**Kick-off: reception and guide robot**

A regional authority is tendering for robots for its town halls, museums and visitor centres. Front desks are short of staff. The robot greets visitors, answers questions on a touch screen that serves as its face, leads people along a stored route, and returns to its charger by itself. We plan for 1,000 a year. The bid is scored on price as well as quality, so this is a middle-priced product.

Needs:
- No wider than 500 mm, under 1,350 mm tall, and able to turn on the spot inside a 600 mm circle.
- Under 40 kg, so that two caretakers can lift it.
- Screen centre between 900 and 1,250 mm above the floor. The face must turn at least 75° to either side while the body stays put, and tilt at least 10° down and 20° up from its rest position.
- 1 m/s on level floors, and a stop within 0.5 m. Ramps of 1:12, thresholds of 10 mm. It must stay put on a ramp without power, and never drive down a stair.
- 6 hours on a charge at a mean 53 W.
- A 10 N touch on the screen must not lift it off its footing. A 100 N hand leaning on the head must break nothing.
- It stands on a 10° slope facing any way, and resists a level push of a fifth of its weight at 1.05 m.
- No gap at a moving part may trap a child's finger.
- The buyer's caretakers change battery and fuses with hex keys, the robot standing.
- Indoor use, dry, wiped with a damp cloth.

It must fit the buyer's charging docks: 29 V, two contacts 70 mm apart and 56 mm above the floor that reach 50 mm out, with an infrared beacon on the centreline at 100 mm.

We have our own machining, sheet-metal and assembly shops. Regular suppliers cover castings, forgings, extrusions, plastic and rubber moulding, printing, stamping, gears, springs, circuit boards, plating and painting.

---

**What the floor and the visitors do to it**

I assume 30 kg, or 294 N. A 1:12 ramp then pulls with 294 / 12 = 25 N. The hard cases are high up: 10 N on a screen over a metre from the floor, 100 N down on the head's edge, and a push at 1.05 m.

**A tall body on a narrow foot**

Turning inside 600 mm calls for two driven wheels on one axle near the middle of the base. The rest can stand in two ways. With rigid drive wheels and sprung castors traction is simple, but the body rocks at every touch and a scanner's plane rocks with it. I do the opposite: the body stands on four rigid 50 mm castors, and the drive wheels are sprung.

The castors sit as far out as they can swivel inside the rim, at 128 mm either side in front and 102 mm behind. With the wheels swung inward, the nearest tipping edge is 92 mm from the centre of mass. I estimate that centre at 320 mm high, so the robot overturns at atan(92 / 320), about 16°.

The push target is out of reach with these castors. A fifth of the weight at 1,050 mm needs a tipping edge 210 mm out, whatever the mass. A castor that still gives 210 mm when swung inward pivots at 233 mm and sweeps past 280 mm. The width limit allows 250. So fixed skids under a wider rim must catch the robot as it leans, more than 210 mm from the centre of mass on every side. How much more, and how high they can hang to clear a threshold and the foot of a ramp without letting it lean too far, has to be worked out within that limit.

**Keeping the tyres pressed down**

Each 130 mm hub motor hangs on a milled aluminium arm. A spring of 1.9 N/mm, squeezed 20 mm, gives 38 N; with the wheel's own weight a tyre bears about 63 N. At a friction of 0.6 two tyres pull only 76 N, and I estimate 98 N for lifting the front castors over 10 mm.

So the arm trails from a pivot 72 mm ahead of the axle and 38 mm high. Forward thrust then presses the tyre down by 38 / 72 = 0.53 of itself, and the limit rises to 76 / (1 − 0.6 × 0.53) = 111 N. The step asks 98 × 0.065 / 2 = 3.2 N m a wheel, against a 9 N m peak. The ramp asks about 0.8 N m, against 3 rated. Gearless hub motors leave the middle of the base free for the battery. Their spring-applied brakes hold 2 × 2 / 0.065 = 61 N without power.

**Seeing walls and stairs**

A lidar behind a window loses range, and one on top misses feet. Mine looks out of an open slot from 215 to 239 mm, with its scan plane at 227. Four turned posts carry the body through the slot. The cable duct stands behind the lidar, where its shadow costs least.

A sensor in the skirt, tilted 30° down, sees the floor from 0.17 to 2.5 m ahead. Six drop sensors under the rim guard turning and backing.

**A metal spine behind thin shells**

Shells that carry load would need thick walls and would creep. Here the load runs through a 5 mm steel chassis, two 3 mm decks on turned pillars, four 15 mm square aluminium posts and two 2 mm steel carriers. The 3 mm ABS shells cover them and carry only light parts.

At 1,000 a year moulds pay for the shells. Thermoforming would leave out the inner bosses, ribs and seam lips, and printing is too slow. Moulding asks for draft, even walls, and ribs whose roots stay under 0.6 of the wall. The frame's sheets are laser-cut and bent, since stamping dies and die castings would not pay. Shafts, bearing seats and arms are turned or milled.

**Turning and nodding the screen**

Yaw has to hold 10 N × 0.114 m = 1.1 N m against a touch at the screen's edge. A 0.6 N m gear motor through 24:72 teeth gives about 1.6 N m after losses. The hollow yaw tube runs in two 40 × 52 bearings 34 mm apart. A hand 165 mm off the axis loads each with 100 × 165 / 34 = 485 N; they are rated 3.4 kN.

For pitch, a spur drive would need a brake. A single-start worm with a 4.5° lead locks itself. The motor's 0.2 N m × 40 at 35 % efficiency gives 2.8 N m, and the head's weight asks at most 20 N × 0.07 m = 1.4.

With the head tilted right back, the leaning hand brings 100 × 0.165 = 16.5 N m, which would strip an acetal wheel. A disc-spring clutch therefore slips at 2 × 830 N × 0.18 × 13.6 mm = 4 N m, and the head comes to rest on two steel dowels in slots. A reader beside the pitch pin keeps the angle through a slip.

**No place for a finger at the neck**

A nodding head needs an opening larger than its neck. Two ball-shaped hoods round the pitch axis cover the gears. The shell's hard edge stays 18 mm from the neck, and soft rubber lips close that to 3 mm and fold round a finger.

**Battery, stop and leads**

A 25.6 V, 15 Ah pack holds 384 Wh; nine tenths of it at 53 W last 6.5 h. It lies low in a drawer that slides out rearward, with the power board and fuses right behind the dock panel. That panel carries the contacts and the beacon's receiver at the dock's heights.

The stop button first has the controller brake, then drops both drive relays, and the brakes shut. A push switch frees them from the battery's last tenth, so that a stopped robot can be wheeled away.

The leads rise through the duct and the yaw tube's 24 mm bore, where they twist. A loop between two clips along the pitch axis takes the nod.

**Bought units**

Hub motors, castors, battery, wheel driver, lidar, cameras, computer, display and neck motors are bought. Three boards are our own.

**Building it and opening it**

Wheels and castors go on the chassis, then pillars, deck, base shell, slot and upper frame. The yaw unit, pitch unit and head follow. The rear shells stay off until every body lead is plugged; the drawer and then the dock panel go in last.

For service, two screws free the dock panel, which parts at one plug, and two more just inside, turned from below, free the drawer. Four more open the battery's straps. All are hex-socket screws: a nut on a stud at each strap's rear end would call for a 7 mm spanner, so the tray carries clinch nuts there.

**Check against the brief**

- Width 440 mm, height about 1,205 mm, turning circle 514 mm: met. The wider rim and the contact strip will add to the width and the circle, so both must be checked again.
- Mass: to be tested; I expect about 30 kg.
- Screen centre 1,056 to 1,098 mm through the nod; ±90°, 15° down and 25° up from rest, where the face leans back 15°: met.
- 1 m/s: met by the motors' speed. Stopping in about 0.3 m: to be tested.
- Ramp and ramp holding: met by calculation. Facing downhill the arms unload the tyres, which still grip with 76 / (1 + 0.6 × 0.53) = 58 N against 25 N. The 10 mm threshold needs a friction near 0.55: to be tested.
- Stairs: to be tested. The drop sensors alone are enough only up to 0.4 m/s; above that the low sensor and depth camera must find the edge.
- 6 hours: met with a new pack, at 6.5 h. Once 8 % of its capacity is gone it falls short, so a larger pack or a replacement interval must be settled with the buyer.
- 10 N touch: met by calculation, with a thin margin. The first castor lifts at about (294 − 126) × 92 / 1,150 = 13 N, with the head turned sideways and the touch at the screen's top edge.
- 100 N hand: the yaw bearings and clutch hold by calculation. The stop dowels take up to 16.5 / 0.02 = 825 N; their bending, should one meet its slot first, has yet to be worked out. The nod bearings, head frame and head shells are to be tested.
- 10° slope: to be tested. It overturns near 16°, but the wheel springs may lift an uphill castor at about 9°. How far it then leans, and whether the skids must catch it, has to be worked out. Facing downhill it pulls with 51 N against the 58 N of grip, so the friction matters too.
- Push of a fifth of the weight, 59 N: missed. It tips over its castors at about 294 × 92 / 1,050 = 26 N sideways.
- Finger gaps: 3 mm at the neck, with a soft edge; to be tested with a probe. Missed under the rim: its gap of 25 mm, and 40 mm below the dock panel, lets a finger reach the castors and tyres. So the wider rim needs a soft edge that hangs lower, bends over thresholds and does not blind the drop sensors.
- Battery and fuses with the robot standing, with hex keys alone: met.
- Dock: met. The robot's contacts lie 40 mm inside its tail, and the dock's reach 50 mm.
- Damp cloth: not shown. Whether drips through the vents, grille or lidar slot reach the electronics is to be tested.
- Price: not costed.

Two more trade-offs are mine. There is no bumper, so contact is avoided only by sensing. A soft contact strip round the rim must therefore brake the wheels as the stop button does, and how hard it still hits at 1 m/s has to be tested. With the wider rim it must keep within 250 mm a side, and at the tail the two together may add less than 50 − 40 = 10 mm, or the dock's contacts fall short. The base shell is one piece without a seam, and comes off only after the body is lifted.

The model that follows still has no skids, no contact strip and no soft edge under the rim. All three hold up its release, because a child could push the robot over, be run into or catch a finger.

design.py (build123d, millimetres) builds the pieces and their assembly, and ends with product, the parts list, where each made piece names the folder of its shop programs. Its other words: bodies: what moves as one, the first standing still; joins: how the copies of a body hold; joints: a tree, each at 0 in the pose drawn; holds_by: the pair that keeps a setting, or hand, or load; flexible: thin and springy; stops: copies that meet at the end of a range; couples: gears, screws, belts and cables; rolls: how it runs on the floor; springs: their two ends; cables: drawn only; order: each copy with the way it comes from, and how far; show: about six seconds of the product at work; along: threaded on before the wire is fixed; yearly: how many are made in a year; spec: the ratings, loads, sizes and flows of such a product; drives: what moves each axis. Part 1 of 5:

FILE: design.py
"""Wheeled reception and guide robot: two hub motors, lidar base, torso and a screen head that turns and nods."""
import functools
import math
from bisect import bisect
from itertools import accumulate

from build123d import *


# ---------------------------------------------------------------- the skin
# A row is (height, half width, front, rear, fullness of the front, fullness of the rear); 2 is an ellipse, 4 a rounded square.
WALL = 3  # body shells, side panels and ear caps
THIN = 2.5  # head shells and trims
DRAFT = 1.5  # the shells lean in from their seams
SEAM = 0.3  # half the gap between two shells
PANEL_GAP, EAR_GAP = 0.8, 0.6  # round a side panel and an ear cap
TONGUE = 3  # the front shells' lip, which laps into the rear ones
TONGUE_ROOM, SKIRT_ROOM = 0.4, 1.2  # behind the lip's end; the skirt's halves hang on bent tabs 225 apart, and need more
COVE = THIN / 2  # the radius of the mouldings' inside corners
RIB_T, RIB_H, RIB_DRAFT = 1.3, 8, 0.55  # a rib's tip, height and draft; its root stays under 0.6 of the wall
# Ribs run from (x, z) to (x, z); the base's stand at so many degrees from the front. Fingers at these heights trap the lip
TORSO_RIBS = {-1: [((-115, z), (115, z)) for z in (510, 590, 640, 795)] + [((x, 490), (x, 815)) for x in (-68, 68)], 1: [((-112, z), (112, z)) for z in (548, 690, 820)] + [((x, 530), (x, 850)) for x in (-65, 65)]}
SKIRT_RIBS = {-1: [((-130, 308), (130, 308))] + [((x, 285), (x, 405)) for x in (-65, 65)], 1: [((-115, 335), (115, 335))] + [((x, 262), (x, z)) for x, z in ((-100, 365), (0, 480), (100, 365))]}
BASE_RIBS = (0, 30, 62, 120, 146)
TORSO_FINGERS, SKIRT_FINGERS = (500, 530, 560), (270, 340, 385, 430)
INLAY_SEAT, INLAY_STEM, INLAY_PLAY = 1.4, 0.6, 0.14  # the depth of the rebate that a strip or trim lies in, the stem below that, and its play for the glue
LIP_W, LIP_T, LIP_LAP = 15, 1.5, 5  # the soft lips round the neck opening

BASE_MID = -22  # the widest line of the base
BASE_ROWS = [(25, 220, -203, 257, 3.5, 2.1), (52, 218, -200, 254, 3.5, 2.1), (58, 212, -193, 247, 3.5, 2.1), (206, 191, -161, 195, 3.4, 2.4), (215, 182, -149, 186, 3.4, 2.4)]
SLOT_FLOOR = BASE_ROWS[-1][0]
SLOT_ROOF = 239
SKIRT_FOOT, FOOT_RISE = 248, 0.012  # the lower rim rises from the seam, for draft
ROOF_ROWS = [(SLOT_ROOF, 179, -138, 180, 3.4, 2.3), (SKIRT_FOOT - 0.5, 182, -141, 183, 3.4, 2.3)]
BARREL_ROWS = [(240, 186, -144, 188, 3.4, 2.3), (280, 174, -137, 173, 3.4, 2.3), (320, 159, -128, 157, 3.4, 2.3), (380, 140, -116, 140, 3.3, 2.4), (450, 136, -112, 138, 3.2, 2.8), (536, 146, -116, 146, 3.2, 3.2)]
FLARE_ROWS = [(236, 226, -157, 262, 3.4, 2.4), (275, 190, -132, 222, 3.2, 2.4), (310, 162, -114, 183, 2.9, 2.3), (345, 138, -102, 147, 2.8, 2.3), (380, 122, -95, 127, 2.7, 2.3), (415, 116, -92, 120, 2.7, 2.4), (450, 118, -92, 120, 2.7, 2.6), (490, 124.5, -94, 122.5, 2.7, 2.6), (532, 130, -96, 130, 2.7, 2.45)]
WAIST = (453, 0.46)  # the torso's lower edge: height over the axle, and its rise toward the rear
WAIST_LAP = 6  # the skirt runs this far up inside the torso
TORSO_ROWS = [(400, 119, -96, 120, 2.8, 2.2), (430, 123, -101, 122, 2.9, 2.2), (470, 128, -103, 126, 3, 2.2), (520, 135, -104, 134, 3, 2.2), (580, 142, -103, 145, 3, 2.3), (670, 146, -98, 159, 3.1, 2.5), (760, 147, -87, 166, 3.1, 2.6), (840, 143, -79, 162, 3, 2.6), (930, 133, -68, 146, 3, 2.5)]
TORSO_LEAN = 5  # of its side seam and side panels
PANEL_AT = (124, 40, 716)  # the middle of a side panel's rim
SHOULDER = (858, 0.26)  # the collar's seam, as WAIST
COLLAR_MID = 52
COLLAR_ROWS = [(0, 140, -79, 153, 3, 2.55), (0, 113, -42, 141, 2.4, 2.3)]  # its foot and its rim, seen from above
COLLAR_RIM = (895, 0.14)
DISH_R, DISH_FLOOR = 80, 881
NECK_Y = 50
NECK_R, NECK_FLARE_R, NECK_FOOT, NECK_WAIST, NECK_TOP = 53, 77, 886, 910, 944

# The head's rows run forward from its parting plane; front and rear are here chin and crown.
HEAD_AT, HEAD_TILT = (0, 48, 1055), 15
FACE_AT = 64
HEAD_FRONT_ROWS = [(-6, 151.2, -134.2, 152.3, 2.85, 3), (0, 151, -134, 152, 2.85, 3), (25, 150, -133, 149, 2.87, 3.05), (48, 148.5, -131, 141, 2.92, 3.15), (60, 147, -128.5, 132, 2.97, 3.22), (FACE_AT + 2, 145.5, -126, 126.5, 3, 3.25)]
HEAD_REAR_ROWS = [(-118, 14, -10, 16, 2.2, 2.2), (-116, 40, -33, 41, 2.3, 2.3), (-109, 72, -61, 73, 2.4, 2.4), (-95, 104, -88, 105, 2.5, 2.6), (-70, 131, -113, 132, 2.65, 2.8), (-36, 147, -129, 148, 2.8, 2.95), (0, 151, -134, 152, 2.85, 3), (6, 151.2, -134.2, 152.3, 2.85, 3)]
FACE_ROWS = [(FACE_AT - THIN, 143, -123, 123, 3, 3.25), (FACE_AT + 0.5, 142.7, -122.7, 122.7, 3, 3.25), (FACE_AT + 4, 136, -112, 112, 3.5, 3.5), (FACE_AT + 6, 128, -98, 98, 4.2, 4.2)]

# Side panels and ear caps: rows run outward from the rim; front and rear are here bottom and top.
PANEL_ROWS = [(-1, 57.5, -141.5, 141.5, 2.8, 2.6), (10, 57, -140.8, 140.8, 2.8, 2.6), (18, 56.4, -138.5, 140, 2.8, 2.6), (25, 55, -130, 138.5, 2.8, 2.6), (31, 52.5, -113, 135.5, 2.8, 2.6), (39, 46, -80, 127, 2.8, 2.6), (45, 36, -45, 112, 2.8, 2.6), (48, 22, -10, 88, 2.6, 2.5), (49, 8, 25, 55, 2.4, 2.4)]
PANEL_STRIP, PANEL_LEDGE = dict(half=38, low=-36, high=120, wide=7), 1.5
EAR_AT = (132, 6, 0)
EAR_ROWS = [(-1, 27.2, -78.5, 78.5, 2.8, 2.8), (11, 26.7, -77.5, 78, 2.8, 2.8), (18, 26, -65, 76, 2.8, 2.8), (23, 24, -44, 71, 2.8, 2.8), (26.5, 17, -26, 56, 2.6, 2.6), (28, 6, -2, 30, 2.4, 2.4)]
EAR_STRIP, EAR_LEDGE = dict(half=19, low=-30, high=65, wide=4), 1
EAR_TRIM, TRIM_LEDGE = (-53, 40, 32), 2.5  # middle, width and height of the grey piece under the strip

CHEST_BAR = (731, 120, 19)  # height, length and width of the depth camera's window
CHEST_SONAR, CHEST_EYE = 700, 666
GRILLE_AT, GRILLE_R, GRILLE_PITCH = 453, (44, 37), 6.5
OVAL = (357, 72, 27)  # height, length and width of the low sensors' bezel
OVAL_FACE, OVAL_LEAN, OVAL_BACK, OVAL_EAR = -102, 12, -84, 19
OVAL_SLIT, OVAL_EYE = (379, 12, 5.5), (358, 14)  # height over the floor, and size
LOW_SONAR, SONAR_D, EYE_D = 336, 16, 10
SONAR_FACE, SONAR_DISH = -93, 22  # the chest sonar lies in a dished rim
CHEST_FACE, CHEST_BROW = -88.5, 764
CHEST_LENSES = [(-43, 9), (-17, 9), (22, 7), (42, 9)]  # place and diameter
INLAY_PIP, FACE_PIP = (3, 1.4, 3), (8, 1.5, 5)  # width, thickness and length of the pips that take the gates
TRIM_PIP_Y, FACE_PIP_Y = -64, -108
FACE_LENSES, FACE_LENS_Y, FACE_LENS_D = (-27, 0), 103, 11

HEAD = Location(HEAD_AT) * Rot(90 - HEAD_TILT, 0, 0)
PANELS = [Pos(s * PANEL_AT[0], *PANEL_AT[1:]) * Rot(90 - TORSO_LEAN, 0, 0) * Rot(0, s * 90, 0) for s in (1, -1)]
EARS = [Pos(s * EAR_AT[0], *EAR_AT[1:]) * Rot(0, s * 90, 0) for s in (1, -1)]

# ---------------------------------------------------------------- the base
PLATE, SHEET, CHASSIS_T = 3, 2, 5  # the thicknesses of sheet; the chassis is thick enough for threads and dowels
WHEEL_D, WHEEL_W, TRACK = 130, 40, 340
AXLE_Z, AXLE_D, AXLE_FLAT = WHEEL_D / 2, 14, 5.5
BRAKE_D, BRAKE_X = 76, (130, 149)  # the holding brake on a hub motor's inner side
CHASSIS_Z = 70  # the height of a castor
CHASSIS_TOP = CHASSIS_Z + CHASSIS_T
CHASSIS_EDGE = [(80, -181), (116, -177), (146, -168), (168, -155), (186, -134), (198, -104), (198, -73), (146, -73), (146, -46), (127, -46), (127, -34), (85, -34), (85, 33), (127, 33), (127, 46), (146, 46),
                (146, 73), (176, 73), (176, 116), (141, 171), (98, 206), (78, 206), (78, 197)]
EDGE_BREAK = 0.3  # round the chassis and its open holes, on both sides
CASTOR_BOLTS = 48  # the hole square of a 50 mm plate castor
# The body stands on four rigid castors, as far out as they can swivel inside the rim, each plate turned to the wall; the drive wheels are sprung.
CASTOR_PLACES = [(s * x, y, s * skew) for x, y, skew in ((128, -137, 25), (102, 160, -35)) for s in (1, -1)]
ARM_X, ARM_W, ARM_PLAY = 106, 34, 0.5
# A wheel arm trails from its pivot. Thrust presses its tyre down by 0.53 of itself, and takes as much off the castors: at friction 0.6 they climb a 10 mm step.
# Braking lifts it likewise, so the tyres slide before the rear castors rise.
ARM_PIVOT, ARM_STOP, ARM_PIN_Z, ARM_PIN_D = -72, -47, 38, 8
ARM_SWING = (-8, 8)  # 10.3 mm down and 9.8 up at the wheel, which keeps its grip in a 10 mm dip
CLAMP_SIZE, CLAMP_BOLTS, CLAMP_GAP = (ARM_W, 50, 12), (18, 32), 0.3  # the axle's flat stands CLAMP_GAP out of the arm, so that the clamp squeezes it
ARM_SEAT, ARM_CHIN, ARM_EYE = AXLE_Z + AXLE_FLAT - CLAMP_GAP, AXLE_Z - 15, 12
BUSH_D, BUSH_FLANGE, STOP_HOLE = 12, 2, 15
CHEEK_IN, CHEEK_Y = ARM_W / 2 + BUSH_FLANGE + ARM_PLAY, (ARM_PIVOT - ARM_EYE, -36)
ARM_GROOVE, ARM_BOLTS = CHEEK_IN + PLATE + 0.3, (-52, -72)
ARM_DOWEL_D, ARM_DOWELS = 4, [(11, -42), (-11, -78)]  # with the reamed pins and the bored axle seat they keep each wheel within 0.2 degrees of straight ahead
ARM_SLOT = ARM_DOWEL_D + 1  # the bracket takes the first dowel in a hole, and the second in a slot of this length that points to the first
ARM_SLOT_TURN = math.degrees(math.atan2(ARM_DOWELS[0][1] - ARM_DOWELS[1][1], ARM_DOWELS[0][0] - ARM_DOWELS[1][0]))
SPRING_D, SPRING_WIRE, SPRING_COILS, SPRING_L, SPRING_SQUEEZE = 25, 2, 7, 50, 20  # 1.9 N/mm, 38 N as fitted; with its own weight a wheel bears 63 N
SEAT_T, SEAT_STUB = 3, 10
SPRING_FOOT = ARM_SEAT + CLAMP_GAP + CLAMP_SIZE[2] + SEAT_T
SPRING_HEAD, SPRING_POST = SPRING_FOOT + SPRING_L, -36.5
BATTERY, BATTERY_Y, BATTERY_Z = (120, 190, 78), -48, CHASSIS_TOP + SHEET  # its tray is a drawer, which also carries the power board, right behind the door
BATTERY_PLUG, BATTERY_DATA, BATTERY_PLUG_Z = 15, -15, 137
PAD, PAD_T = (24, 50, 12), 8  # the foam is squeezed by a third, and takes up a pack that is 2 mm over or under
BAY_Y, BAY_TOP = [BATTERY_Y + s * (BATTERY[1] / 2 + PAD_T) for s in (-1, 1)], BATTERY_Z + BATTERY[2] + PAD_T
TRAY_IN, TRAY_LIP, TRAY_WALL, TRAY_BOLTS = BATTERY[0] / 2 + 2.5, 102, 152, (14, 186)
KEEPER_Y, KEEPER_D, TRAY_TONGUE = -162, 7, (28, -175)  # the tray's tongue slides under a shoulder screw
STRAP_X, STRAP_BOLT_Z, STRAP_FOOT_Y = 46, 143, 66
STRAP_FOOT, STRAP_WASHER = BATTERY_Z + 2, (4.3, 9, 0.8)  # a strap's foot lies on its clinch nut; the washer keeps the screw's tip off the chassis, on which the drawer slides
DECK_Z, UPPER_Z = 200, 250
DECK_TOP, UPPER_TOP = DECK_Z + PLATE, UPPER_Z + PLATE
PILLARS = [(-137, -58), (137, -58), (-105, 98), (105, 98)]
PILLAR_D, PILLAR_SPIGOT, SLOT_POST_D, SLOT_POST_NECK = 16, 10, 26, 20
SHELL_WELLS = [(0, -135), (0, 172), (-168, BASE_MID), (168, BASE_MID)]
LIDAR_Y, LIDAR_Z, LIDAR_BASE, LIDAR_D, LIDAR_BOLTS, LIDAR_FEET = -85, 187, 56, 54, 44, 50
DUCT_Y, DUCT = 80, (80, 40)
DRIVER, DRIVER_Y, DRIVER_BOLTS = (150, 97, 31), 3, (140, 70)
DRIVER_FLANGE, DRIVER_PLUGS, DRIVER_PLUG_Z = 3, {"right wheel": -64, "control": -44, "supply": 44, "left wheel": 64}, DECK_Z - 14
GROMMET_X, GROMMET_Y, GROMMET_HOLE, KEY_WAY = 80, (-98, 96), 12, 12
# The drop sensors look out under the rim, past the castors' swivel: two at each front corner and one behind each rear castor.
# A row is the place of the face, its heading, and the hand of its bracket.
DROP_CORNER, DROP_TAIL = [(62, -170, -36, -1), (175, -107, -60, -1)], [(50, 196, 45, 1)]
DROP_SENSORS = [(s * x, y, 90 - s * (90 - heading), s * hand) for rows in (DROP_CORNER, DROP_TAIL) for s in (-1, 1) for x, y, heading, hand in rows]
DROP_SENSOR, DROP_Z, DROP_TILT, DROP_HOLES, DROP_BOLTS = (12, 12, 20), 50, 55, (5, 15), (7, -19)
DOCK_TAB_Y, DOCK_BOLTS, DOCK_FACE, DOCK_W, DOCK_Z = 202, (52, 94), 213, 146, (40, 167)  # the panel is also the drawer's door
DOCK_KNEE, DOCK_LEAN = 112, 18
DOCK_CONTACTS, DOCK_ROW, DOCK_SWITCHES = (35, 56), 100, (-26, 26)  # the main switch and the push switch
BOARD_T, BOARD_RISE, BOARD_EDGE = 1.6, 10, 5
POWER_BOARD, POWER_Y = (126, 114), 133
CONTROL_BOARD, CONTROL_Y = (100, 80), 2
POWER_SOCKETS = {"battery": (41, 42), "driver": (42, -37), "door": (-4, 28), "control": (-40, 51), "neck": (-52, 39), "computer": (-34, 40), "stop": (-22, 28), "left brake": (-6, -51), "right brake": (-16, -51)}
DOOR_PINS = [(3 * column, y) for y in (2, -1) for column in range(-2, 3)]  # Micro-Fit 3.0, ten poles
CONTROL_SOCKETS = {"drop 1": (-31, 31), "driver": (-18.5, 31), "supply": (-1, 31), "drop 3": (17, 31), "drop 2": (29, 31), "computer": (40, 10), "neck": (40, -6),
                   "chest eye": (-28, -31), "chest sonar": (-14, -31), "low sensor": (0, -31), "low sonar": (14, -31), "stop": (28, -31), "battery": (-41, -2), "slit sensor": (-41, -13)}

# ---------------------------------------------------------------- the frame in the torso
POST, POST_X, POST_Y = 15, 65, (-55, 85)
SHOULDER_Z = 790
SHOULDER_TOP = SHOULDER_Z + PLATE
FRONT_FACE, REAR_FACE = POST_Y[0] - POST / 2 - SHEET, POST_Y[1] + POST / 2 + SHEET
CARRIER_BOLTS, SIDE_BOLTS = (425, 605, 760), (PANEL_AT[2] - 30, PANEL_AT[2] + 30)
SKIRT_TABS = {-1: (95, -100, 272), 1: (75, 125, 272)}
SKIRT_FIX = {-1: [SKIRT_TABS[-1], (40, FRONT_FACE, 392)], 1: [SKIRT_TABS[1], (40, REAR_FACE, 425)]}  # each also at -x
TORSO_FIX = {-1: [(85, FRONT_FACE, 545), (45, FRONT_FACE, 760)], 1: [(85, REAR_FACE, 575), (85, REAR_FACE, 775)]}
INSERT, INSERT_BOSS, CLOSE_HOLE = (4, 6), 7, 3.2  # the hole and length of a standard M3 heat-set insert, its boss, and a hole that locates by an M3 screw
PANEL_SEAT, PANEL_BOSS = 26, 40  # the side bracket's face inside the panel, and the bosses on it
SPEAKER_Z, SPEAKER_BOLTS, SPEAKER_CUT, SPEAKER_BOX = 458, 53, 61, (67, 42)
COMPUTER, COMPUTER_Z, COMPUTER_BOLTS, COMPUTER_PORTS = (110, 38, 130), 575, (75, 100), (-33, -11, 11, 33)
NECK_BOARD, NECK_BOARD_Z = (100, 64), 675
NECK_SOCKETS = {"lamp 1": (-33, 24), "head": (-22, 24), "pitch motor": (-11, 24), "pitch reader": (9, 24), "yaw reader": (21.5, 24), "lamp 2": (33, 24), "yaw motor": (-41, 8),
                "supply": (-26, -23), "amplifier": (-8, -23), "control": (26, -23)}
AMPLIFIER, AMPLIFIER_Z, AMPLIFIER_BOLTS = (60, 12, 36), 480, 50
STOP_Z, STOP_FACE, STOP_PANEL = 748, 161, 2
STOP_PLUG, STOP_PLUG_AT = (10, 22, 8), (47, 733)
CAMERA_BOLTS = 70
LOW_SENSOR, LOW_EYE, LOW_TILT = (16, 12, 22), (-97.5, 356.5), 30  # it sees the floor from 0.17 to 2.5 m ahead of the base
LOW_NOSE = (12, 8)  # stands in the bezel's eye, so that nothing lies before the sensor's own two windows
LOW_HOLES, LOW_BOLTS, LOW_WAY = (19, 26), [(21, 363), (21, 375)], (382, (14, 36, 6))
UPPER_WINDOW, LOWER_WINDOW = (733, (72, 36, 12)), (444, (56, 26, 10))  # cable ways in the rear carrier: height and size
SHOULDER_WAY = (-35, 24)
CLIP_RISE, CLIP_LEVELS, TRUNK_CLIPS = 9.5, (470, 630), (26, 535)

# ---------------------------------------------------------------- the neck
PINION_TEETH, GEAR_TEETH, SPUR_MODULE = 24, 72, 1
PINION_HUB, PINION_W = 6.5, 7
YAW_MOTOR_Y = NECK_Y + SPUR_MODULE * (PINION_TEETH + GEAR_TEETH) / 2
YAW_BEARING = (40, 52, 7)  # 6808
YAW_LOW, YAW_HIGH = SHOULDER_Z + 2, SHOULDER_Z + 36
SUPPORT_TOP = YAW_HIGH + YAW_BEARING[2]
SUPPORT_D, SUPPORT_FLANGE, SUPPORT_SPIGOT, SUPPORT_PCD, RETAINER_PCD = 66, 88, 58, 77, 59
TUBE_Z, TUBE_D, TUBE_BORE, TUBE_COLLAR = SHOULDER_Z - 4, 38, 24, 44
TUBE_BOLTS = (19, 24.5)
LIMIT_Z = TUBE_Z - PLATE
GEAR_Z, GEAR_W, GEAR_BORE = SHOULDER_Z - 13.5, 6, 20
YAW_RANGE, YAW_STOP_R, FINGER_W, STOP_NUT_AF = 90, 52, 16, 10
YAW_STOP_ANGLE = YAW_RANGE + 5 + math.degrees(math.asin((FINGER_W + STOP_NUT_AF) / 2 / YAW_STOP_R))
ENCODER_Z, READER_BOLTS = SUPPORT_TOP + 5, (14, -47)
COLLAR_PCD, TALL_SPACER = 132, 85
PITCH_Z, PITCH_RANGE, PITCH_STOP_R = 995, (-25, 15), 20
WORM_MODULE, WHEEL_TEETH, WORM_D, WORM_LEAD, WHEEL_W_TEETH = 1.25, 40, 16, 3.94, 10
WORM_ANGLE = math.degrees(math.atan(WORM_LEAD / math.pi / WORM_D))
WORM_Y = 33.1
PITCH_MOTOR = (23.1, 26.6)  # 24 from the worm
YOKE_IN, YOKE_OUT, YOKE_Y, YOKE_FLOOR, YOKE_TOP = 38, 46, (-30, 46), NECK_TOP + 9, 1014
WORM_BEARING, PITCH_BEARING = (6, 15, 5), (8, 22, 7)  # 696 and F608
WORM_THREAD = (PITCH_Z - 12, PITCH_Z + 12)
BRIDGE_T, WORM_BRIDGE_BOLTS = 8, [(x, y) for x in (-42, 42) for y in (26, 40)]
SLEEVE_BOSSES = [(-27, -21), (27, -21), (-28, 26)]
WORM_TURN = math.degrees(math.atan2(PITCH_MOTOR[1] - WORM_Y, PITCH_MOTOR[0]))
WHEEL_PITCH_D = WORM_MODULE * WHEEL_TEETH / math.cos(math.radians(WORM_ANGLE))
WORM_PHASE = PITCH_Z + WORM_LEAD * (((90 - HEAD_TILT) * WHEEL_TEETH % 360) - 270 + WORM_TURN) / 360  # where its groove crosses +x, to mesh with the wheel
WORM_SHANK, BACKLASH = 11, 0.1
PRESS, GLUE, MOULDED_GLUE = 0.015, 0.1, 0.25  # the interference of a bearing seat, and the play of a glued one, turned or moulded
SLIP, LEAD_IN = 0.02, 0.5  # the play of an outer ring that slides into its seat, and the chamfer at a seat's mouth
WORM_SHIM, WORM_PLAY, BRIDGE_DOWELS = 0.5, 0.05, [(-42, 33), (42, 33)]  # the shim is picked from 0.3 to 0.7 to leave this end play
PIN_D, PIN_NECK, PIN_BODY, PIN_COLLAR, SLIDE_FIT = 8.005, 10, 12, 14, 0.03  # k5 in the bearings; the clutch and the arms slide on
PIN_FLAT, PIN_FLOAT, PIN_DROP, PITCH_READER = 3.3, 0.1, 5.5, (19, 6)  # the pin is lowered PIN_DROP ahead of its place, clear of the worm
CLUTCH_D, CLUTCH_HUB, CLUTCH_FLAT = 38, (18, 10), 5  # the wheel slips at 4 N m: 830 N on two faces, friction 0.18, at 13.6 mm
DISC_SPRING, DISC_FITTED = (25, 12.2, 0.9), 1.1  # DIN 2093 B, 1.6 high when free
MAGNET_SEAT, READER_WAY = -28, ((-30, 10), 10)
# The leads leave the yaw tube below the yoke, and stay outside the gears' room: each motor and reader lead to its side, those of the head to the front.
TUBE_WAY_D, TUBE_WAYS, HEAD_WAY_Y = 14, [((1, 0, 0), 900), ((-1, 0, 0), 900), ((0, -1, 0), 920)], -38
GUARD_TOP, GUARD_BOLT_Z = 1024, 1006
P_CLIP_EYES, P_CLIP_T, P_CLIP_W, P_CLIP_LEGS, P_CLIP_BOLT = (8, 6, 6), 1.2, 10, 2.6, 8  # the screw stands this far from the eye
GUARD_CLIP, FRAME_CLIP, TWIST_CLIP, TWIST_SPACER = (-25, 988), (25, -38), (0, 760), 40  # the loop between the first two lies along the pitch axis
HOOD_T, HOOD_BOLT_X, HOOD_BLUNT = 2.2, 42, 0.8  # so much is taken off the sharp edge round the neck
HOODS = {-1: (85, PITCH_Z - 15, PITCH_Z - 25), 1: (83.5, PITCH_Z + 3, PITCH_Z - 7)}  # throat and nape: radius, top, and the height of the screws
YOKE_REBATE = 4
PITCH_STOP_ANGLE, PITCH_OVERRUN = 20, 0.8  # below the arm's middle line; and how much longer each end of its slot is than the range
PITCH_ARM_X, PITCH_ARM_T, PITCH_ARM_BOLTS = YOKE_OUT + PIN_FLOAT + 2.5, 10, (-5, 19)
PITCH_ARM_EYE, PINCH_Y, PINCH_SLIT = 12, -11, 2

# ---------------------------------------------------------------- inside the head, in the head's own frame
PIVOT = HEAD.inverse() * Pos(0, NECK_Y, PITCH_Z)
PIVOT_Y, PIVOT_Z = PIVOT.position.Y, PIVOT.position.Z
FRAME_Z = 44
HEAD_BOSSES, HEAD_BOSS_HOLE = [(x, y) for x in (-70, 70) for y in (-112, 112)], 3.8  # the frame's holes take up the moulding's scatter
HEAD_WELLS = [(x, y) for x in (-90, 90) for y in (-20, 50)]
EAR_BOSSES, EAR_SEAT = (-30, 40), -2
DISPLAY, DISPLAY_Y, DISPLAY_Z, DISPLAY_BOLTS = (235, 143, 6), 4, FACE_AT - 5, (210, 100)  # 2.2 behind the touch foil; a 10 N touch bows the cover 1.5 at most
COVER_BACK, TOUCH_FOIL = FACE_ROWS[-1][0] - THIN, (228, 138, 0.3)
FRAME_ARCH = (62, PIVOT_Y - PITCH_ARM_EYE)  # clears the throat hood
HEAD_BOARD, HEAD_BOARD_Y, HEAD_BOARD_BOLTS, HEAD_PORTS = (100, 60), 50, (90, 50), ((-34, -17, 0, 17, 34), 24)
MICS, MIC_Y, MIC_BOLTS, MIC_RISE, MIC_BAR, MIC_PORT = (-50, -30, -10, 10, 30, 50), 87, 61, 15, (110, 10, 4.5), 1.2
GASKET_T, GASKET_R, GASKET_HOLE, MIC_WAY = 3, 2, 3, (10, MIC_Y)  # the foam is squeezed by a third
FAN_Y, FAN_Z, FAN_BOLTS = 10, -103, 32
ANTENNA_AT, FACE_CAMERA_BOLTS = (-70, 80), (-32, 5)
EAR_LAMP_Y = 11


def outline(row, mid, side=0):
    """A row's section: closed, or only its front (side -1) or rear (1), which leans in by the draft and runs on past the parting."""
    z, half, front, rear, *full = row

    def at(turn):
        c, s = math.cos(turn), math.sin(turn)
        power, deep = (full[1], rear - mid) if s > 0 else (full[0], front - mid)
        rise = abs(round(s, 9)) ** (2 / power) * deep
        lean = math.tan(math.radians(DRAFT)) * abs(rise * side)
        return Vector((half - lean) * math.copysign(abs(round(c, 9)) ** (2 / power), c), mid + rise, z)

    spans = 14 if side else 32
    fine = [at(side * math.pi * k / 600 if side else math.pi / 2 + math.pi * k / 300) for k in range(601)]
    if side:
        past = Vector(math.tan(math.radians(DRAFT)), -side, 0) * (TONGUE + 2)
        fine = [fine[0] + past, *fine, fine[-1] + Vector(-past.X, past.Y, 0)]
    run = [0, *accumulate((b - a).length for a, b in zip(fine, fine[1:]))]
    spots = [(bisect(run, s := run[-1] * k / spans) - 1, s) for k in range(spans)]
    points = [fine[i] + (fine[i + 1] - fine[i]) * ((s - run[i]) / (run[i + 1] - run[i])) for i, s in spots]
    if not side:
        return Wire([Edge.make_spline(points, periodic=True, parameters=list(range(spans + 1)))])
    ways = [(b - a).normalized() * (run[-1] / spans) for a, b in (fine[:2], fine[-2:])]
    return Wire([Edge.make_spline([*points, fine[-1]], ways, parameters=list(range(spans + 1)), scale=False), Edge.make_line(fine[-1], fine[0])])


def even(rows, count, stretch=1):
    """Rows at even steps, on curves that pass through the given ones and never overshoot them."""
    steps = [math.hypot(stretch * (b[0] - a[0]), max(abs(v - u) for u, v in zip(a[1:4], b[1:4]))) for a, b in zip(rows, rows[1:])]
    rates = [[(v - u) / h for u, v in zip(a, b)] for a, b, h in zip(rows, rows[1:], steps)]
    slopes = [rates[0], *([2 * p * q / (p + q) if p * q > 0 else 0 for p, q in zip(a, b)] for a, b in zip(rates, rates[1:])), rates[-1]]
    out = []
    for i in range(count):
        s, k = i * sum(steps) / (count - 1), 0
        while k < len(steps) - 1 and s > steps[k]:
            s, k = s - steps[k], k + 1
        t, h = s / steps[k], steps[k]
        out.append([(1 + 2 * t) * (1 - t) ** 2 * a + t * (1 - t) ** 2 * h * p + t * t * (3 - 2 * t) * b + t * t * (t - 1) * h * q for a, b, p, q in zip(rows[k], rows[k + 1], slopes[k], slopes[k + 1])])
    return out


def inset(rows, wall, dome=False):
    """The rows of the surface that lies one wall inside; a dome's rows also move along its axis."""
    out = []
    for k, row in enumerate(rows):
        a, b = rows[max(k - 1, 0)], rows[min(k + 1, len(rows) - 1)]
        tilts = [math.atan2(way * (b[i] - a[i]), b[0] - a[0]) for i, way in ((1, 1), (2, -1), (3, 1))]
        shift = wall * sum(map(math.sin, tilts)) / 3 * dome
        across = [(wall - shift * math.sin(t)) / math.cos(t) for t in tilts]
        out.append([row[0] + shift, row[1] - across[0], row[2] + across[1], row[3] - across[2], *row[4:]])
    return out


def smooth(rows, wall=0.0, side=0, mid=None, count=14, dome=False, stretch=1):
    """A smooth solid through rows, or the room one wall inside it."""
    return Solid.make_loft([outline(r, mid(r[0]) if mid else (r[2] + r[3]) / 2, side) for r in inset(even(rows, count, stretch), wall, dome)])


def faceted(rows, mid):
    """A solid with a crease at each row."""
    return Solid.make_loft([outline(r, mid) for r in rows], ruled=True)


def halved(wires):
    """A ruled solid whose skin is a left and a right face, so that a fillet round it has ends."""
    return Solid.make_loft([Wire([wire.edge().trim(0, 0.5), wire.edge().trim(0.5, 1)]) for wire in wires], ruled=True)


def shrunk(row, by, z):
    return (z, row[1] - by, row[2] + by, row[3] - by, *row[4:])


def beyond(origin, normal, size=2400):
    """All that lies on the normal's side of a plane."""
    return Solid.make_box(size, size, size, Plane((-size / 2, -size / 2, 0))).moved(Plane(origin, x_dir=(1, 0, 0), z_dir=normal).location)


def above(slope, lift=0.0):
    return beyond((0, 0, slope[0] + lift), (0, -slope[1], 1))


def below(slope, lift=0.0):
    return beyond((0, 0, slope[0] + lift), (0, slope[1], -1))


def skirt_mid(z):
    return 0


def torso_mid(z):
    return PANEL_AT[1] + (z - PANEL_AT[2]) * math.tan(math.radians(TORSO_LEAN))


def one(shape):
    """The solid that a boolean leaves."""
    return max(shape.solids(), key=lambda s: s.bounding_box(optimal=False).diagonal)


def edges_on(shape, plane):
    """The edges that lie in a plane."""
    return ShapeList(e for e in shape.edges() if all(abs(plane.to_local_coords(e @ u).Z) < 0.01 for u in (0, 0.3, 0.6, 1)))


def coved(body, heights, r=COVE):
    """A body with its creases at these heights rounded."""
    return body.fillet(r, [e for z in heights for e in edges_on(body, Plane.XY.offset(z))])


@functools.cache
def skirt_body(side, wall=0.0):
    """The flare of the waist, cut off by the steeper barrel of the hip: they meet in the crease."""
    return one(smooth(FLARE_ROWS, wall, side, skirt_mid).intersect(smooth(BARREL_ROWS, wall, side, skirt_mid, count=9)))


@functools.cache
def torso_body(side, wall=0.0):
    return smooth(TORSO_ROWS, wall, side, torso_mid, count=18)


@functools.cache
def head_body(side, wall=0.0):
    return smooth(HEAD_FRONT_ROWS if side < 0 else HEAD_REAR_ROWS, wall, count=9 if side < 0 else 16, dome=side > 0)


@functools.cache
def panel_body(wall=0.0):
    return smooth(PANEL_ROWS, wall, count=18, dome=True, stretch=4)


@functools.cache
def ear_body(wall=0.0):
    return smooth(EAR_ROWS, wall, count=16, dome=True, stretch=4)


def sloped(wire, slope, lift=0.0):
    """An outline laid onto a plane that rises toward the rear."""
    points = [wire.position_at(k / 32) for k in range(32)]
    return Wire([Edge.make_spline([(p.X, p.Y, slope[0] + lift + slope[1] * p.Y) for p in points], periodic=True, parameters=list(range(33)))])


# ---------------------------------------------------------------- moulded features
def peg(at, way, d, length, draft=0.0):
    """A round boss or hole from a point along a way; it widens by the draft."""
    plane, far = Plane(at, z_dir=way), d / 2 + length * math.tan(math.radians(draft))
    return Solid.make_cone(d / 2, far, length, plane) if draft else Solid.make_cylinder(d / 2, length, plane)


def bar(x, y, z):
    """A block between the given pairs of coordinates."""
    return Solid.make_box(abs(x[1] - x[0]), abs(y[1] - y[0]), abs(z[1] - z[0]), Plane((min(x), min(y), min(z))))


def oblong(plane, w, h, r, depth, draft=0.0):
    """A rounded rectangle drawn out along the plane's normal; it widens by the draft."""
    def edge(grow, z):
        a, b, k = w / 2 - r, h / 2 - r, r + grow
        arcs = [Edge.make_circle(k, Plane((x, y, z)), 90 * i, 90 * i + 90) for i, (x, y) in enumerate(((a, b), (-a, b), (-a, -b), (a, -b)))]
        lines = [Edge.make_line(p @ 1, q @ 0) for p, q in zip(arcs, arcs[1:] + arcs[:1]) if (p @ 1 - q @ 0).length > 1e-6]
        return Wire(arcs + lines)
    solid = Solid.make_loft([edge(0, 0), edge(depth * math.tan(math.radians(draft)), depth)], ruled=True) if draft else Solid.extrude(Face(edge(0, 0)), (0, 0, depth))
    return solid.moved(plane.location)


def facing(at, side):
    """The plane through a point that faces the front (side -1) or the rear (1)."""
    return Plane(at, x_dir=(1, 0, 0), z_dir=(0, side, 0))


def pairs(points):
    return [(s * x, *rest) for x, *rest in points for s in (-1, 1)]


def reach(body, at, way):
    """How far it is from a point inside a body to its skin."""
    return max((p - Vector(at)).dot(Vector(way)) for p, _ in body.find_intersection_points(Axis(at, way)))


def boss(at, way, d=INSERT_BOSS):
    return peg(at, way, d, 90, 0.52)


def blade(at, way, along, deep, width, spread):
    """A thin plate that starts at a point, and runs along the pull with a rib's draft; it widens by the spread."""
    plane, grow = Plane(at, x_dir=along, z_dir=way), 2 * deep * math.tan(math.radians(RIB_DRAFT))
    ends = [Wire.make_polygon([(a * w / 2, b * t / 2, z) for a, b in ((-1, -1), (1, -1), (1, 1), (-1, 1))]) for w, t, z in ((width, RIB_T, 0), (width + 2 * spread, RIB_T + grow, deep))]
    return Solid.make_loft(ends, ruled=True).moved(plane.location)


def gusseted(room, at, way):
    """An insert's boss with four gussets at its root."""
    start = Vector(at) + Vector(way) * (reach(room, at, way) - 1.5 * RIB_H)
    across = Vector(1, 0, 0)
    return one(boss(at, way).fuse(*[blade(start, way, along, 35, INSERT_BOSS - 2, 22) for along in (across, across.cross(Vector(way)))]))


def rib(room, start, end, way, high=RIB_H):
    """A rib on the skin that lies along the pull from a line; it runs out at both ends."""
    start, end, way = Vector(start), Vector(end), Vector(way)
    across, deep = (end - start).cross(way).normalized(), high + 8
    sections = []
    for k in range(11):
        at = start + (end - start) * k / 10
        tip = at + way * (reach(room, at, way) - (high if 0 < k < 10 else -0.5))
        sections.append(Wire.make_polygon([tip + way * z + across * s * (RIB_T / 2 + z * math.tan(math.radians(RIB_DRAFT))) for s, z in ((-1, 0), (1, 0), (1, deep), (-1, deep))]))
    return Solid.make_loft(sections, ruled=True)


def shell_ribs(body, side, runs, mid):
    return [rib(body(side, WALL), *[(x, mid(z), z) for x, z in run], (0, side, 0)) for run in runs]


def fingers(body, heights, mid, end_room=TONGUE_ROOM):
    """Ribs of a rear shell that reach behind the front shell's lip, so that the seam cannot step either way."""
    out, deep = [], TONGUE + end_room + 0.2
    for z in heights:
        edge, y = reach(body(-1, WALL), (0, mid(z) - 1, z), (1, 0, 0)), mid(z)
        for s in (-1, 1):
            finger = one(blade((s * (edge + 1), y - TONGUE - 1, z), (0, 1, 0), (1, 0, 0), 60, 12, 1).intersect(body(1, WALL - 1)))
            mouth = Face(Wire.make_polygon([(s * (edge + x), y + v, z - 2) for x, v in ((-1.4, -TONGUE - 2), (-0.4, -1), (-0.3, deep), (9, deep), (9, -TONGUE - 2))]))
            out.append(one(finger.cut(Solid.extrude(mouth, (0, 0, 4)))))
    return out


def boss_hole(room, at, way, d=INSERT[0]):
    """The seat of an insert or a screw, cored on down to the wall with a draft."""
    seat, deep = INSERT[1] + 1, reach(room, at, way) - 0.3
    return turned((0, 0), (d, 0), (d, seat), (d - 2 * (deep - seat) * math.tan(math.radians(RIB_DRAFT)), deep), (0, deep)).moved(Plane(at, z_dir=way).location)


def well(at, way, by=0.0):
    """A sunk screw seat; "by" goes into its wall."""
    return peg(Vector(at) + Vector(way) * by, way, 14 - 2 * min(by, 2.2), 110, 1)


def well_holes(at, way):
    return [well(at, way, WALL), peg(Vector(at) - Vector(way), way, 4.5, WALL + 2)]


def skirt_parting(side, by):
    """All that lies on the other half's side of a plane that stands "by" inside this half."""
    return beyond((0, side * by, 0), (0, -side, 0))


def torso_parting(side, by):
    return beyond((0, PANEL_AT[1] + side * by, PANEL_AT[2]), (0, -side, side * math.tan(math.radians(TORSO_LEAN))))


def head_parting(side, by):
    return beyond((0, 0, -side * by), (0, 0, side))


def half_shell(body, parting, side, wall, inside=(), raised=(), end_room=TONGUE_ROOM):
    """A shell with its bosses; the front one has a tongue along the seam, the rear one a rebate."""
    outer = body(side).cut(parting(side, SEAM))
    room = body(side, wall).cut(*inside) if inside else body(side, wall)
    if side < 0:
        return one(outer.fuse(one(body(side, wall - 1.15).cut(parting(side, -TONGUE))), *raised).cut(room))
    shell = one(outer.cut(room).cut(one(body(side, wall - 1.45).intersect(parting(side, TONGUE + end_room)))))
    return one(shell.fuse(*raised)) if raised else shell


def window(rows, gap, place):
    """The opening that a side panel or an ear cap stands in."""
    return Solid.extrude(Face(outline(shrunk(rows[0], -gap, -12), 0)), (0, 0, 150)).moved(place)


def panel_windows():
    return [window(PANEL_ROWS, PANEL_GAP, p) for p in PANELS]


def ear_windows():
    return [window(EAR_ROWS, EAR_GAP, p) for p in EARS]


def neck_plane(side):
    """Square to the neck at the end of a nod (side -1) or of a tilt back, just under the pitch axis."""
    lean = math.radians(HEAD_TILT - PITCH_RANGE[side < 0])
    way, ahead = Vector(0, -math.cos(lean), -math.sin(lean)), Vector(0, -math.sin(lean), math.cos(lean))
    return Plane(Vector(0, PIVOT_Y, PIVOT_Z) + way * 5, x_dir=ahead.cross(way), z_dir=way)


def neck_opening(side, by=LIP_W):
    """Where the neck sweeps through the chin and the nape, and "by" more."""
    r = NECK_R + 3 + by
    with BuildSketch(mode=Mode.PRIVATE) as sweep:
        if side < 0:
            Circle(r)
        else:
            with Locations((0, 65)):
                SlotCenterToCenter(130, 2 * r, rotation=90)
    return Solid.extrude(sweep.face(), (0, 0, 220)).moved(neck_plane(side).location)


def lip_rebate(side):
    return one(head_body(side, THIN - LIP_T + 0.05).intersect(neck_opening(side, LIP_W + LIP_LAP + 0.2)))


# ---------------------------------------------------------------- base shell and lidar slot
LEDGE, LEDGE_T = SLOT_FLOOR - THIN - 0.2, 2
FLOOR_ROW = shrunk(BASE_ROWS[-1], 3.5, 0)


def base_rows(wall):
    return [shrunk(r, wall * k, r[0] - wall * drop) for r, k, drop in zip(BASE_ROWS, (1, 0.95, 0.95, 0.95, 0.5), (1, 0.45, 0.45, 0.35, 1))]


def base_room(wall):
    return faceted(base_rows(wall), BASE_MID)


def base_skin():
    return coved(faceted(BASE_ROWS, BASE_MID), [BASE_ROWS[2][0]], WALL)


def base_hollow():
    """The room under the ledge, with its corners rounded."""
    ceiling, (_, step, _, chamfer, _) = LEDGE - LEDGE_T, base_rows(WALL)
    return coved(one(base_room(WALL).cut(above((ceiling, 0)))), (step[0], chamfer[0], ceiling), WALL)


def dock_notch():
    return Solid.extrude(Face(Wire.make_polygon([(x * (DOCK_W / 2 + w), 150, z) for x, w, z in ((-1, 3, 0), (1, 3, 0), (1, 1, DOCK_Z[1] + 1), (-1, 1, DOCK_Z[1] + 1))])), (0, 200, 0))


def base_recess(by=0.0):
    return halved([outline(row, BASE_MID) for row in (shrunk(FLOOR_ROW, -0.4 - by, LEDGE - by), shrunk(FLOOR_ROW, -0.7 - by, SLOT_FLOOR + 5))])


def base_ribs():
    """Upright, between the step of the rim and the chamfer."""
    room, out = base_room(WALL), []
    for turn in sorted({s * t for t in BASE_RIBS for s in (-1, 1)}):
        way = Vector(math.sin(math.radians(turn)), -math.cos(math.radians(turn)), 0)
        ends = [Vector(0, BASE_MID, CHASSIS_TOP) + way * reach(room, (0, BASE_MID, z), way) for z in (CHASSIS_TOP + 20, DECK_Z)]
        out.append(rib(room, *ends, (0, 0, 1), 24))
    return out


def make_base_shell():
    wells = [(x, y, DECK_TOP) for x, y in SHELL_WELLS]
    with BuildPart() as shell:
        add(base_skin())
        add(base_hollow().cut(*[well(at, (0, 0, 1)) for at in wells], *base_ribs()), mode=Mode.SUBTRACT)
        add(coved(base_recess(), [LEDGE], WALL / 2), mode=Mode.SUBTRACT)  # the slot floor lies in it
        add(faceted([shrunk(FLOOR_ROW, 20.2, DECK_TOP + 5), shrunk(FLOOR_ROW, 19.8, SLOT_FLOOR)], BASE_MID), mode=Mode.SUBTRACT)
        add([cut for at in wells for cut in well_holes(at, (0, 0, 1))], mode=Mode.SUBTRACT)
        add(dock_notch(), mode=Mode.SUBTRACT)
    return shell.part


def duct(z, height, grow, draft=0.0):
    return oblong(Plane((0, DUCT_Y, z)), DUCT[0] + 2 * grow, DUCT[1] + 2 * grow, 15 + grow, height, draft)


def make_slot_floor():
    z = SLOT_FLOOR - THIN
    with BuildPart() as floor:
        add(coved(faceted([shrunk(FLOOR_ROW, 0, z), shrunk(FLOOR_ROW, 0.2, SLOT_FLOOR)], BASE_MID), [z]))  # its lower edge clears the corner of the recess
        add(duct(z + 1, SLOT_ROOF - z - 1.4, 3, -1))  # hides the cables behind the lidar
        fillet(edges_on(floor.part, Plane.XY.offset(SLOT_FLOOR)).sort_by(SortBy.LENGTH)[:-1], COVE)
        add(duct(z - 1, 30, 0.6, -1), mode=Mode.SUBTRACT)
        with BuildSketch(Plane.XY.offset(z)):
            with Locations(*PILLARS):
                Circle(SLOT_POST_NECK / 2 + 0.25)
            with Locations((0, LIDAR_Y)):
                Circle(LIDAR_D / 2 + 2)
        extrude(amount=THIN, mode=Mode.SUBTRACT)
    return floor.part


def make_slot_roof():
    with BuildPart() as roof:
        add(faceted(ROOF_ROWS, 0))
        add(faceted([shrunk(ROOF_ROWS[0], 1.8, SLOT_ROOF + THIN), shrunk(ROOF_ROWS[1], 2.2, SKIRT_FOOT + 0.5)], 0), mode=Mode.SUBTRACT)
        add([peg((x, y, UPPER_Z - 0.1), (0, 0, -1), SLOT_POST_NECK + 4, UPPER_Z - SLOT_ROOF - 1, 1) for x, y in PILLARS])
        fillet(edges_on(roof.part, Plane.XY.offset(SLOT_ROOF + THIN)), COVE)
        add([peg((x, y, SLOT_ROOF - 1), (0, 0, 1), SLOT_POST_NECK + 0.4, 14, 0.6) for x, y in PILLARS], mode=Mode.SUBTRACT)
        add(duct(SLOT_ROOF - 1, 5, 0), mode=Mode.SUBTRACT)
    return roof.part


def dock_floor(by):
    """All that lies ahead of the panel's floor, which above the knee leans in with the shell."""
    floor, lean = DOCK_FACE - THIN + by, math.radians(DOCK_LEAN)
    return one(beyond((0, floor, 0), (0, -1, 0)).intersect(beyond((0, floor, DOCK_KNEE), (0, -math.cos(lean), -math.sin(lean)))))


def dock_tray(by):
    """The panel's body, or the hollow in its face."""
    body = oblong(facing((0, DOCK_FACE - THIN - 22, sum(DOCK_Z) / 2), 1), DOCK_W - 2 * by, DOCK_Z[1] - DOCK_Z[0] - 2 * by, 6 - by, 75, 0.52 if by else -0.52)
    return one(body.cut(dock_floor(by)))


def dock_hollow():
    """The hollow, rounded where its walls meet the floor."""
    hollow = dock_tray(THIN)
    upper, lower = (face.edges() for face in hollow.faces() if face.normal_at().Y < -0.9)
    return hollow.fillet(COVE, [e for e in upper if e not in lower] + [e for e in lower if e not in upper])

def make_dock_panel():
    wells = pairs([(DOCK_BOLTS[0], DOCK_TAB_Y, DOCK_BOLTS[1])])
    with BuildPart() as panel:
        add(dock_tray(0))
        add([peg(at, (0, 1, 0), 14, DOCK_FACE - DOCK_TAB_Y - 1, 0.7) for at in wells])
        fillet(edges_on(panel.part, Plane.XZ.offset(THIN - DOCK_FACE)).filter_by(lambda e: e.is_closed), COVE)  # the wells' roots
        add(dock_hollow(), mode=Mode.SUBTRACT)
        add(faceted(BASE_ROWS, BASE_MID), mode=Mode.INTERSECT)  # flush with the base shell
        add([cut for at in wells for cut in (peg(Vector(at) + (0, WALL, 0), (0, 1, 0), 9.6, 9, 0.7), well_holes(at, (0, 1, 0))[1])], mode=Mode.SUBTRACT)
        with BuildSketch(Plane.XZ.offset(-DOCK_FACE)):
            with Locations(*pairs([DOCK_CONTACTS])):
                Circle(2.6)
            with Locations((0, DOCK_ROW)):
                Circle((EYE_D + MOULDED_GLUE) / 2)
            with Locations((0, DOCK_CONTACTS[1])):
                Circle(4.1)
            with Locations(*[(x, DOCK_ROW) for x in DOCK_SWITCHES]):
                Rectangle(19.4, 13)  # the cut-out of a 21 x 15 rocker switch
        extrude(amount=THIN, mode=Mode.SUBTRACT)
    return panel.part


# ---------------------------------------------------------------- skirt and torso
def skirt_ends(side):
    return [below((SKIRT_FOOT, side * FOOT_RISE)), above(WAIST, WAIST_LAP)]


def make_skirt_front():
    way, room, fixes = (0, -1, 0), skirt_body(-1, WALL), pairs(SKIRT_FIX[-1])
    ears = pairs([(OVAL_EAR, OVAL_BACK - THIN, OVAL[0])])
    with BuildPart() as skirt:
        add(half_shell(skirt_body, skirt_parting, -1, WALL, [gusseted(room, at, way) for at in fixes] + [boss(at, way, 5.5) for at in ears] + shell_ribs(skirt_body, -1, SKIRT_RIBS[-1], skirt_mid)))
        add(skirt_ends(-1), mode=Mode.SUBTRACT)
        add([boss_hole(room, at, way) for at in fixes] + [boss_hole(room, at, way, 2.3) for at in ears], mode=Mode.SUBTRACT)
        add(oblong(facing((0, OVAL_BACK, OVAL[0]), -1), OVAL[2] + 0.8, OVAL[1] + 0.8, OVAL[2] / 2 + 0.4, 40), mode=Mode.SUBTRACT)
    return skirt.part


def make_skirt_rear():
    way, fixes = (0, 1, 0), pairs(SKIRT_FIX[1])
    with BuildPart() as skirt:
        add(half_shell(skirt_body, skirt_parting, 1, WALL, [well(at, way) for at in fixes] + shell_ribs(skirt_body, 1, SKIRT_RIBS[1], skirt_mid), fingers(skirt_body, SKIRT_FINGERS, skirt_mid, SKIRT_ROOM), SKIRT_ROOM))
        add(skirt_ends(1), mode=Mode.SUBTRACT)
        add([cut for at in fixes for cut in well_holes(at, way)], mode=Mode.SUBTRACT)
    return skirt.part


def oval(by):
    """The bezel's body, or what lies "by" inside its walls and behind the floor of its recess."""
    lean = math.radians(OVAL_LEAN)
    body = oblong(facing((0, OVAL_BACK + bool(by), OVAL[0]), -1), OVAL[2] + 0.4 - 2 * by, OVAL[1] + 0.4 - 2 * by, OVAL[2] / 2 + 0.2 - by, 40, -0.6)
    return one(body.cut(beyond((0, OVAL_FACE + (3 + by if by else 0), OVAL[0]), (0, -math.cos(lean), math.sin(lean)))))


def make_sensor_bezel():
    hollow = oval(2.2)
    with BuildPart() as bezel:
        add(oval(0))
        add(oblong(facing((0, OVAL_BACK, OVAL[0]), -1), 2 * OVAL_EAR + 9, 10, 5, THIN))  # two ears
        add(hollow.fillet(COVE, min(hollow.faces(), key=lambda f: f.normal_at().Y).edges()), mode=Mode.SUBTRACT)
        with BuildSketch(facing((0, OVAL_FACE + 3, OVAL[0]), -1).rotated((-OVAL_LEAN, 0, 0))):
            SlotOverall(OVAL[1] - 7, OVAL[2] - 6.5, rotation=90)
        extrude(amount=5, taper=-20, mode=Mode.SUBTRACT)
        with BuildSketch(facing((0, OVAL_BACK, 0), -1)):
            with Locations((0, OVAL_SLIT[0])):
                SlotOverall(OVAL_SLIT[1] + MOULDED_GLUE, OVAL_SLIT[2] + MOULDED_GLUE)
            with Locations((0, OVAL_EYE[0])):
                Circle(OVAL_EYE[1] / 2 + 0.3)
            with Locations((0, LOW_SONAR)):
                Circle((SONAR_D + MOULDED_GLUE) / 2)
        extrude(amount=40, mode=Mode.SUBTRACT)
        add([peg(at, (0, -1, 0), 3.2, THIN) for at in pairs([(OVAL_EAR, OVAL_BACK, OVAL[0])])], mode=Mode.SUBTRACT)
    return bezel.part


def chest_bar(y, grow, depth, draft=0.0):
    return oblong(facing((0, y, CHEST_BAR[0]), -1), CHEST_BAR[1] + 2 * grow, CHEST_BAR[2] + 2 * grow, CHEST_BAR[2] / 2 + grow, depth, draft)


CHEST_SENSORS = [((0, SONAR_FACE + 7, CHEST_SONAR), SONAR_D), ((0, -91, CHEST_EYE), EYE_D)]  # the back of each sleeve, and its bore


def sonar_dish(by=0.0):
    deep = 2
    return peg((0, SONAR_FACE + by, CHEST_SONAR), (0, -1, 0), SONAR_D + MOULDED_GLUE + by, 2.5 * deep, math.degrees(math.atan2(SONAR_DISH - SONAR_D, 2 * deep)))


def grille_holes():
    """A field of holes that grow toward its middle."""
    spots = [((i + j % 2 / 2) * GRILLE_PITCH, j * GRILLE_PITCH * math.sin(math.pi / 3)) for j in range(-7, 8) for i in range(-8, 8)]
    far = [math.hypot(x / GRILLE_R[0], z / GRILLE_R[1]) for x, z in spots]
    return [peg((x, -85, GRILLE_AT + z), (0, -1, 0), 3.2 if k < 0.5 else 2.6 if k < 0.8 else 1.8, 25) for (x, z), k in zip(spots, far) if k <= 1]


def torso_ends():
    return [below(WAIST), above(SHOULDER, -SEAM)]


def make_torso_front():
    way, room, fixes = (0, -1, 0), torso_body(-1, WALL), pairs(TORSO_FIX[-1])
    seats = [chest_bar(CHEST_FACE + SHEET + 2, 2.2, 20, 1), *[peg(at, way, d + 3.6, 20, 1) for at, d in CHEST_SENSORS]]
    brow = one(torso_body(-1, -0.7).intersect(oblong(facing((0, -60, CHEST_BROW), -1), CHEST_BAR[1] - 10, 2.4, 1.2, 40)))
    with BuildPart() as torso:
        add(half_shell(torso_body, torso_parting, -1, WALL, [gusseted(room, at, way) for at in fixes] + seats + shell_ribs(torso_body, -1, TORSO_RIBS[-1], torso_mid), [brow]))
        add(torso_ends() + panel_windows(), mode=Mode.SUBTRACT)
        add([boss_hole(room, at, way) for at in fixes], mode=Mode.SUBTRACT)
        add([chest_bar(CHEST_FACE + SHEET, 0.3, 10, 1), chest_bar(CHEST_FACE + 8, -3, 10)], mode=Mode.SUBTRACT)
        add([peg(at, way, d + MOULDED_GLUE, 20) for at, d in CHEST_SENSORS] + grille_holes() + [sonar_dish()], mode=Mode.SUBTRACT)
    return torso.part


def stop_seat(by):
    return peg((0, STOP_FACE - by, STOP_Z), (0, 1, 0), 48 + 1.5 * by, 14, 30)


def make_torso_rear():
    way, fixes = (0, 1, 0), pairs(TORSO_FIX[1])
    inside = [well(at, way) for at in fixes] + [stop_seat(STOP_PANEL)] + shell_ribs(torso_body, 1, TORSO_RIBS[1], torso_mid)
    with BuildPart() as torso:
        add(half_shell(torso_body, torso_parting, 1, WALL, inside, fingers(torso_body, TORSO_FINGERS, torso_mid)))
        add(torso_ends() + panel_windows(), mode=Mode.SUBTRACT)
        add([cut for at in fixes for cut in well_holes(at, way)] + [stop_seat(0)], mode=Mode.SUBTRACT)
        add(peg((0, STOP_FACE - 5, STOP_Z), way, 22.3, 6), mode=Mode.SUBTRACT)  # the 22 mm panel hole of IEC 60947-5-1
        add([oblong(facing((x, 120, COMPUTER_Z + 9 * k), 1), 44, 3.4, 1.7, 50) for x in (-27, 27) for k in range(6)], mode=Mode.SUBTRACT)  # vents
    return torso.part


def make_chest_window():
    with BuildPart() as pane:
        with BuildSketch():
            SlotOverall(*CHEST_BAR[1:])
            for x, d in CHEST_LENSES:
                with Locations((x, 0)):
                    Circle(d / 2 + 0.3, mode=Mode.SUBTRACT)
        extrude(amount=SHEET)
    return pane.part


def speaker_cup(by):
    size, deep = SPEAKER_BOX
    return peg((0, 0, -bool(by)), (0, 0, 1), size - 2 * by, deep - by + bool(by), -1)


def make_speaker_box():
    corners = [(x, y, 0) for x, y in grid(SPEAKER_BOLTS, SPEAKER_BOLTS)]
    with BuildPart() as box:
        with BuildSketch():
            RectangleRounded(SPEAKER_BOX[0] + 3, SPEAKER_BOX[0] + 3, 6)
        extrude(amount=THIN)
        add(coved(speaker_cup(0), [SPEAKER_BOX[1]], COVE + THIN))
        fillet(edges_on(box.part, Plane.XY.offset(THIN)).sort_by(SortBy.LENGTH)[-1], COVE)
        add([peg(at, (0, 0, 1), 6.2, 10, -1) for at in corners])
        add(coved(speaker_cup(THIN), [SPEAKER_BOX[1] - THIN]), mode=Mode.SUBTRACT)
        add([peg(at, (0, 0, 1), 2.25, 10, 0.6) for at in corners] + [peg((0, 26, SPEAKER_BOX[1] - 4), (0, 0, 1), 5, 5)], mode=Mode.SUBTRACT)
    return box.part


def grid(w, h, x=0, y=0):
    return [(x + a * w / 2, y + b * h / 2) for a in (-1, 1) for b in (-1, 1)]


def around(d, count=4, start=45, y=0):
    return [(d / 2 * math.cos(t), y + d / 2 * math.sin(t)) for k in range(count) for t in [math.radians(start + 360 * k / count)]]


# ---------------------------------------------------------------- side panels and ear caps
def horseshoe(half, low, high, wide, play=0.0):
    """A light strip's outline, drawn out along the pull."""
    r, spring = wide / 2 + play, high - 1.6 * half
    edges = [Edge.make_three_point_arc((s * half - r, low), (s * half, low - r), (s * half + r, low)) for s in (-1, 1)]
    for w in (half + r, half - r):
        edges += [Edge.make_line((s * w, low), (s * w, spring)) for s in (-1, 1)]
        edges.append(Edge.make_ellipse(w, w + 0.6 * half, Plane((0, spring, 0)), 0, 180))
    return Solid.extrude(Face(Wire(edges)), (0, 0, 60))


def ear_trim_outline(play):
    y, w, h = EAR_TRIM
    return Solid.extrude(Face(outline((8, w / 2 + play, y - h / 2 - play, y + h / 2 + play, 2.2, 4), y + h / 4)), (0, 0, 60))


def panel_strip_outline(play):
    return horseshoe(**PANEL_STRIP, play=play)


def ear_strip_outline(play):
    return horseshoe(**EAR_STRIP, play=play).moved(Pos(0, 0, 16))


def pod(body, bosses, seat):
    """A hollow cap with a flat rim and two gusseted bosses for inserts."""
    spots, room = [(0, y, seat) for y in bosses], body(WALL)
    cap = one(body().cut(below((0, 0))).cut(room.cut(*[gusseted(room, at, (0, 0, 1)) for at in spots])))
    if seat < 0:
        cap = one(cap.fuse(*[peg(at, (0, 0, 1), INSERT_BOSS, 0.5 - seat, 0.52) for at in spots]))
    return one(cap.cut(*[boss_hole(room, at, (0, 0, 1)) for at in spots]))


def inlay_seat(body, shape, ledge):
    """A rebate in a cap's face, and the narrower slot through its floor."""
    return [one(shape(0).cut(body(INLAY_SEAT))), shape(-ledge)]


def gate_pip(back, y, size):
    """A pip behind a wall: the gate breaks off at its end, clear of every seat."""
    (wide, thick, long), root = size, 0.9
    return oblong(Plane((0, y, reach(back, (0, y, 0), (0, 0, 1)) + root), (1, 0, 0), (0, 0, -1)), wide, thick, thick / 2, long + root, -1)


def inlay(body, shape, ledge, pip_y):
    """A little proud of the cap; its shoulders lie on the rebate's floor, where the glue is out of sight, and a short stem finds the slot."""
    back = body(INLAY_SEAT + INLAY_STEM)
    blank = one(one(body(-0.2).intersect(shape(-INLAY_PLAY))).cut(back))
    return one(one(blank.cut(body(INLAY_SEAT - 0.05).cut(shape(-ledge - INLAY_PLAY)))).fuse(gate_pip(back, pip_y, INLAY_PIP)))


def make_side_panel():
    with BuildPart() as panel:
        add(pod(panel_body, (-PANEL_BOSS, PANEL_BOSS), PANEL_SEAT))
        add(inlay_seat(panel_body, panel_strip_outline, PANEL_LEDGE), mode=Mode.SUBTRACT)
    return panel.part


def make_panel_strip():
    with BuildPart() as strip:
        add(inlay(panel_body, panel_strip_outline, PANEL_LEDGE, PANEL_STRIP["high"]))
    return strip.part


def make_ear_cap():
    with BuildPart() as cap:
        add(pod(ear_body, EAR_BOSSES, EAR_SEAT))
        for seat in inlay_seat(ear_body, ear_strip_outline, EAR_LEDGE) + inlay_seat(ear_body, ear_trim_outline, TRIM_LEDGE):
            add(seat, mode=Mode.SUBTRACT)
    return cap.part
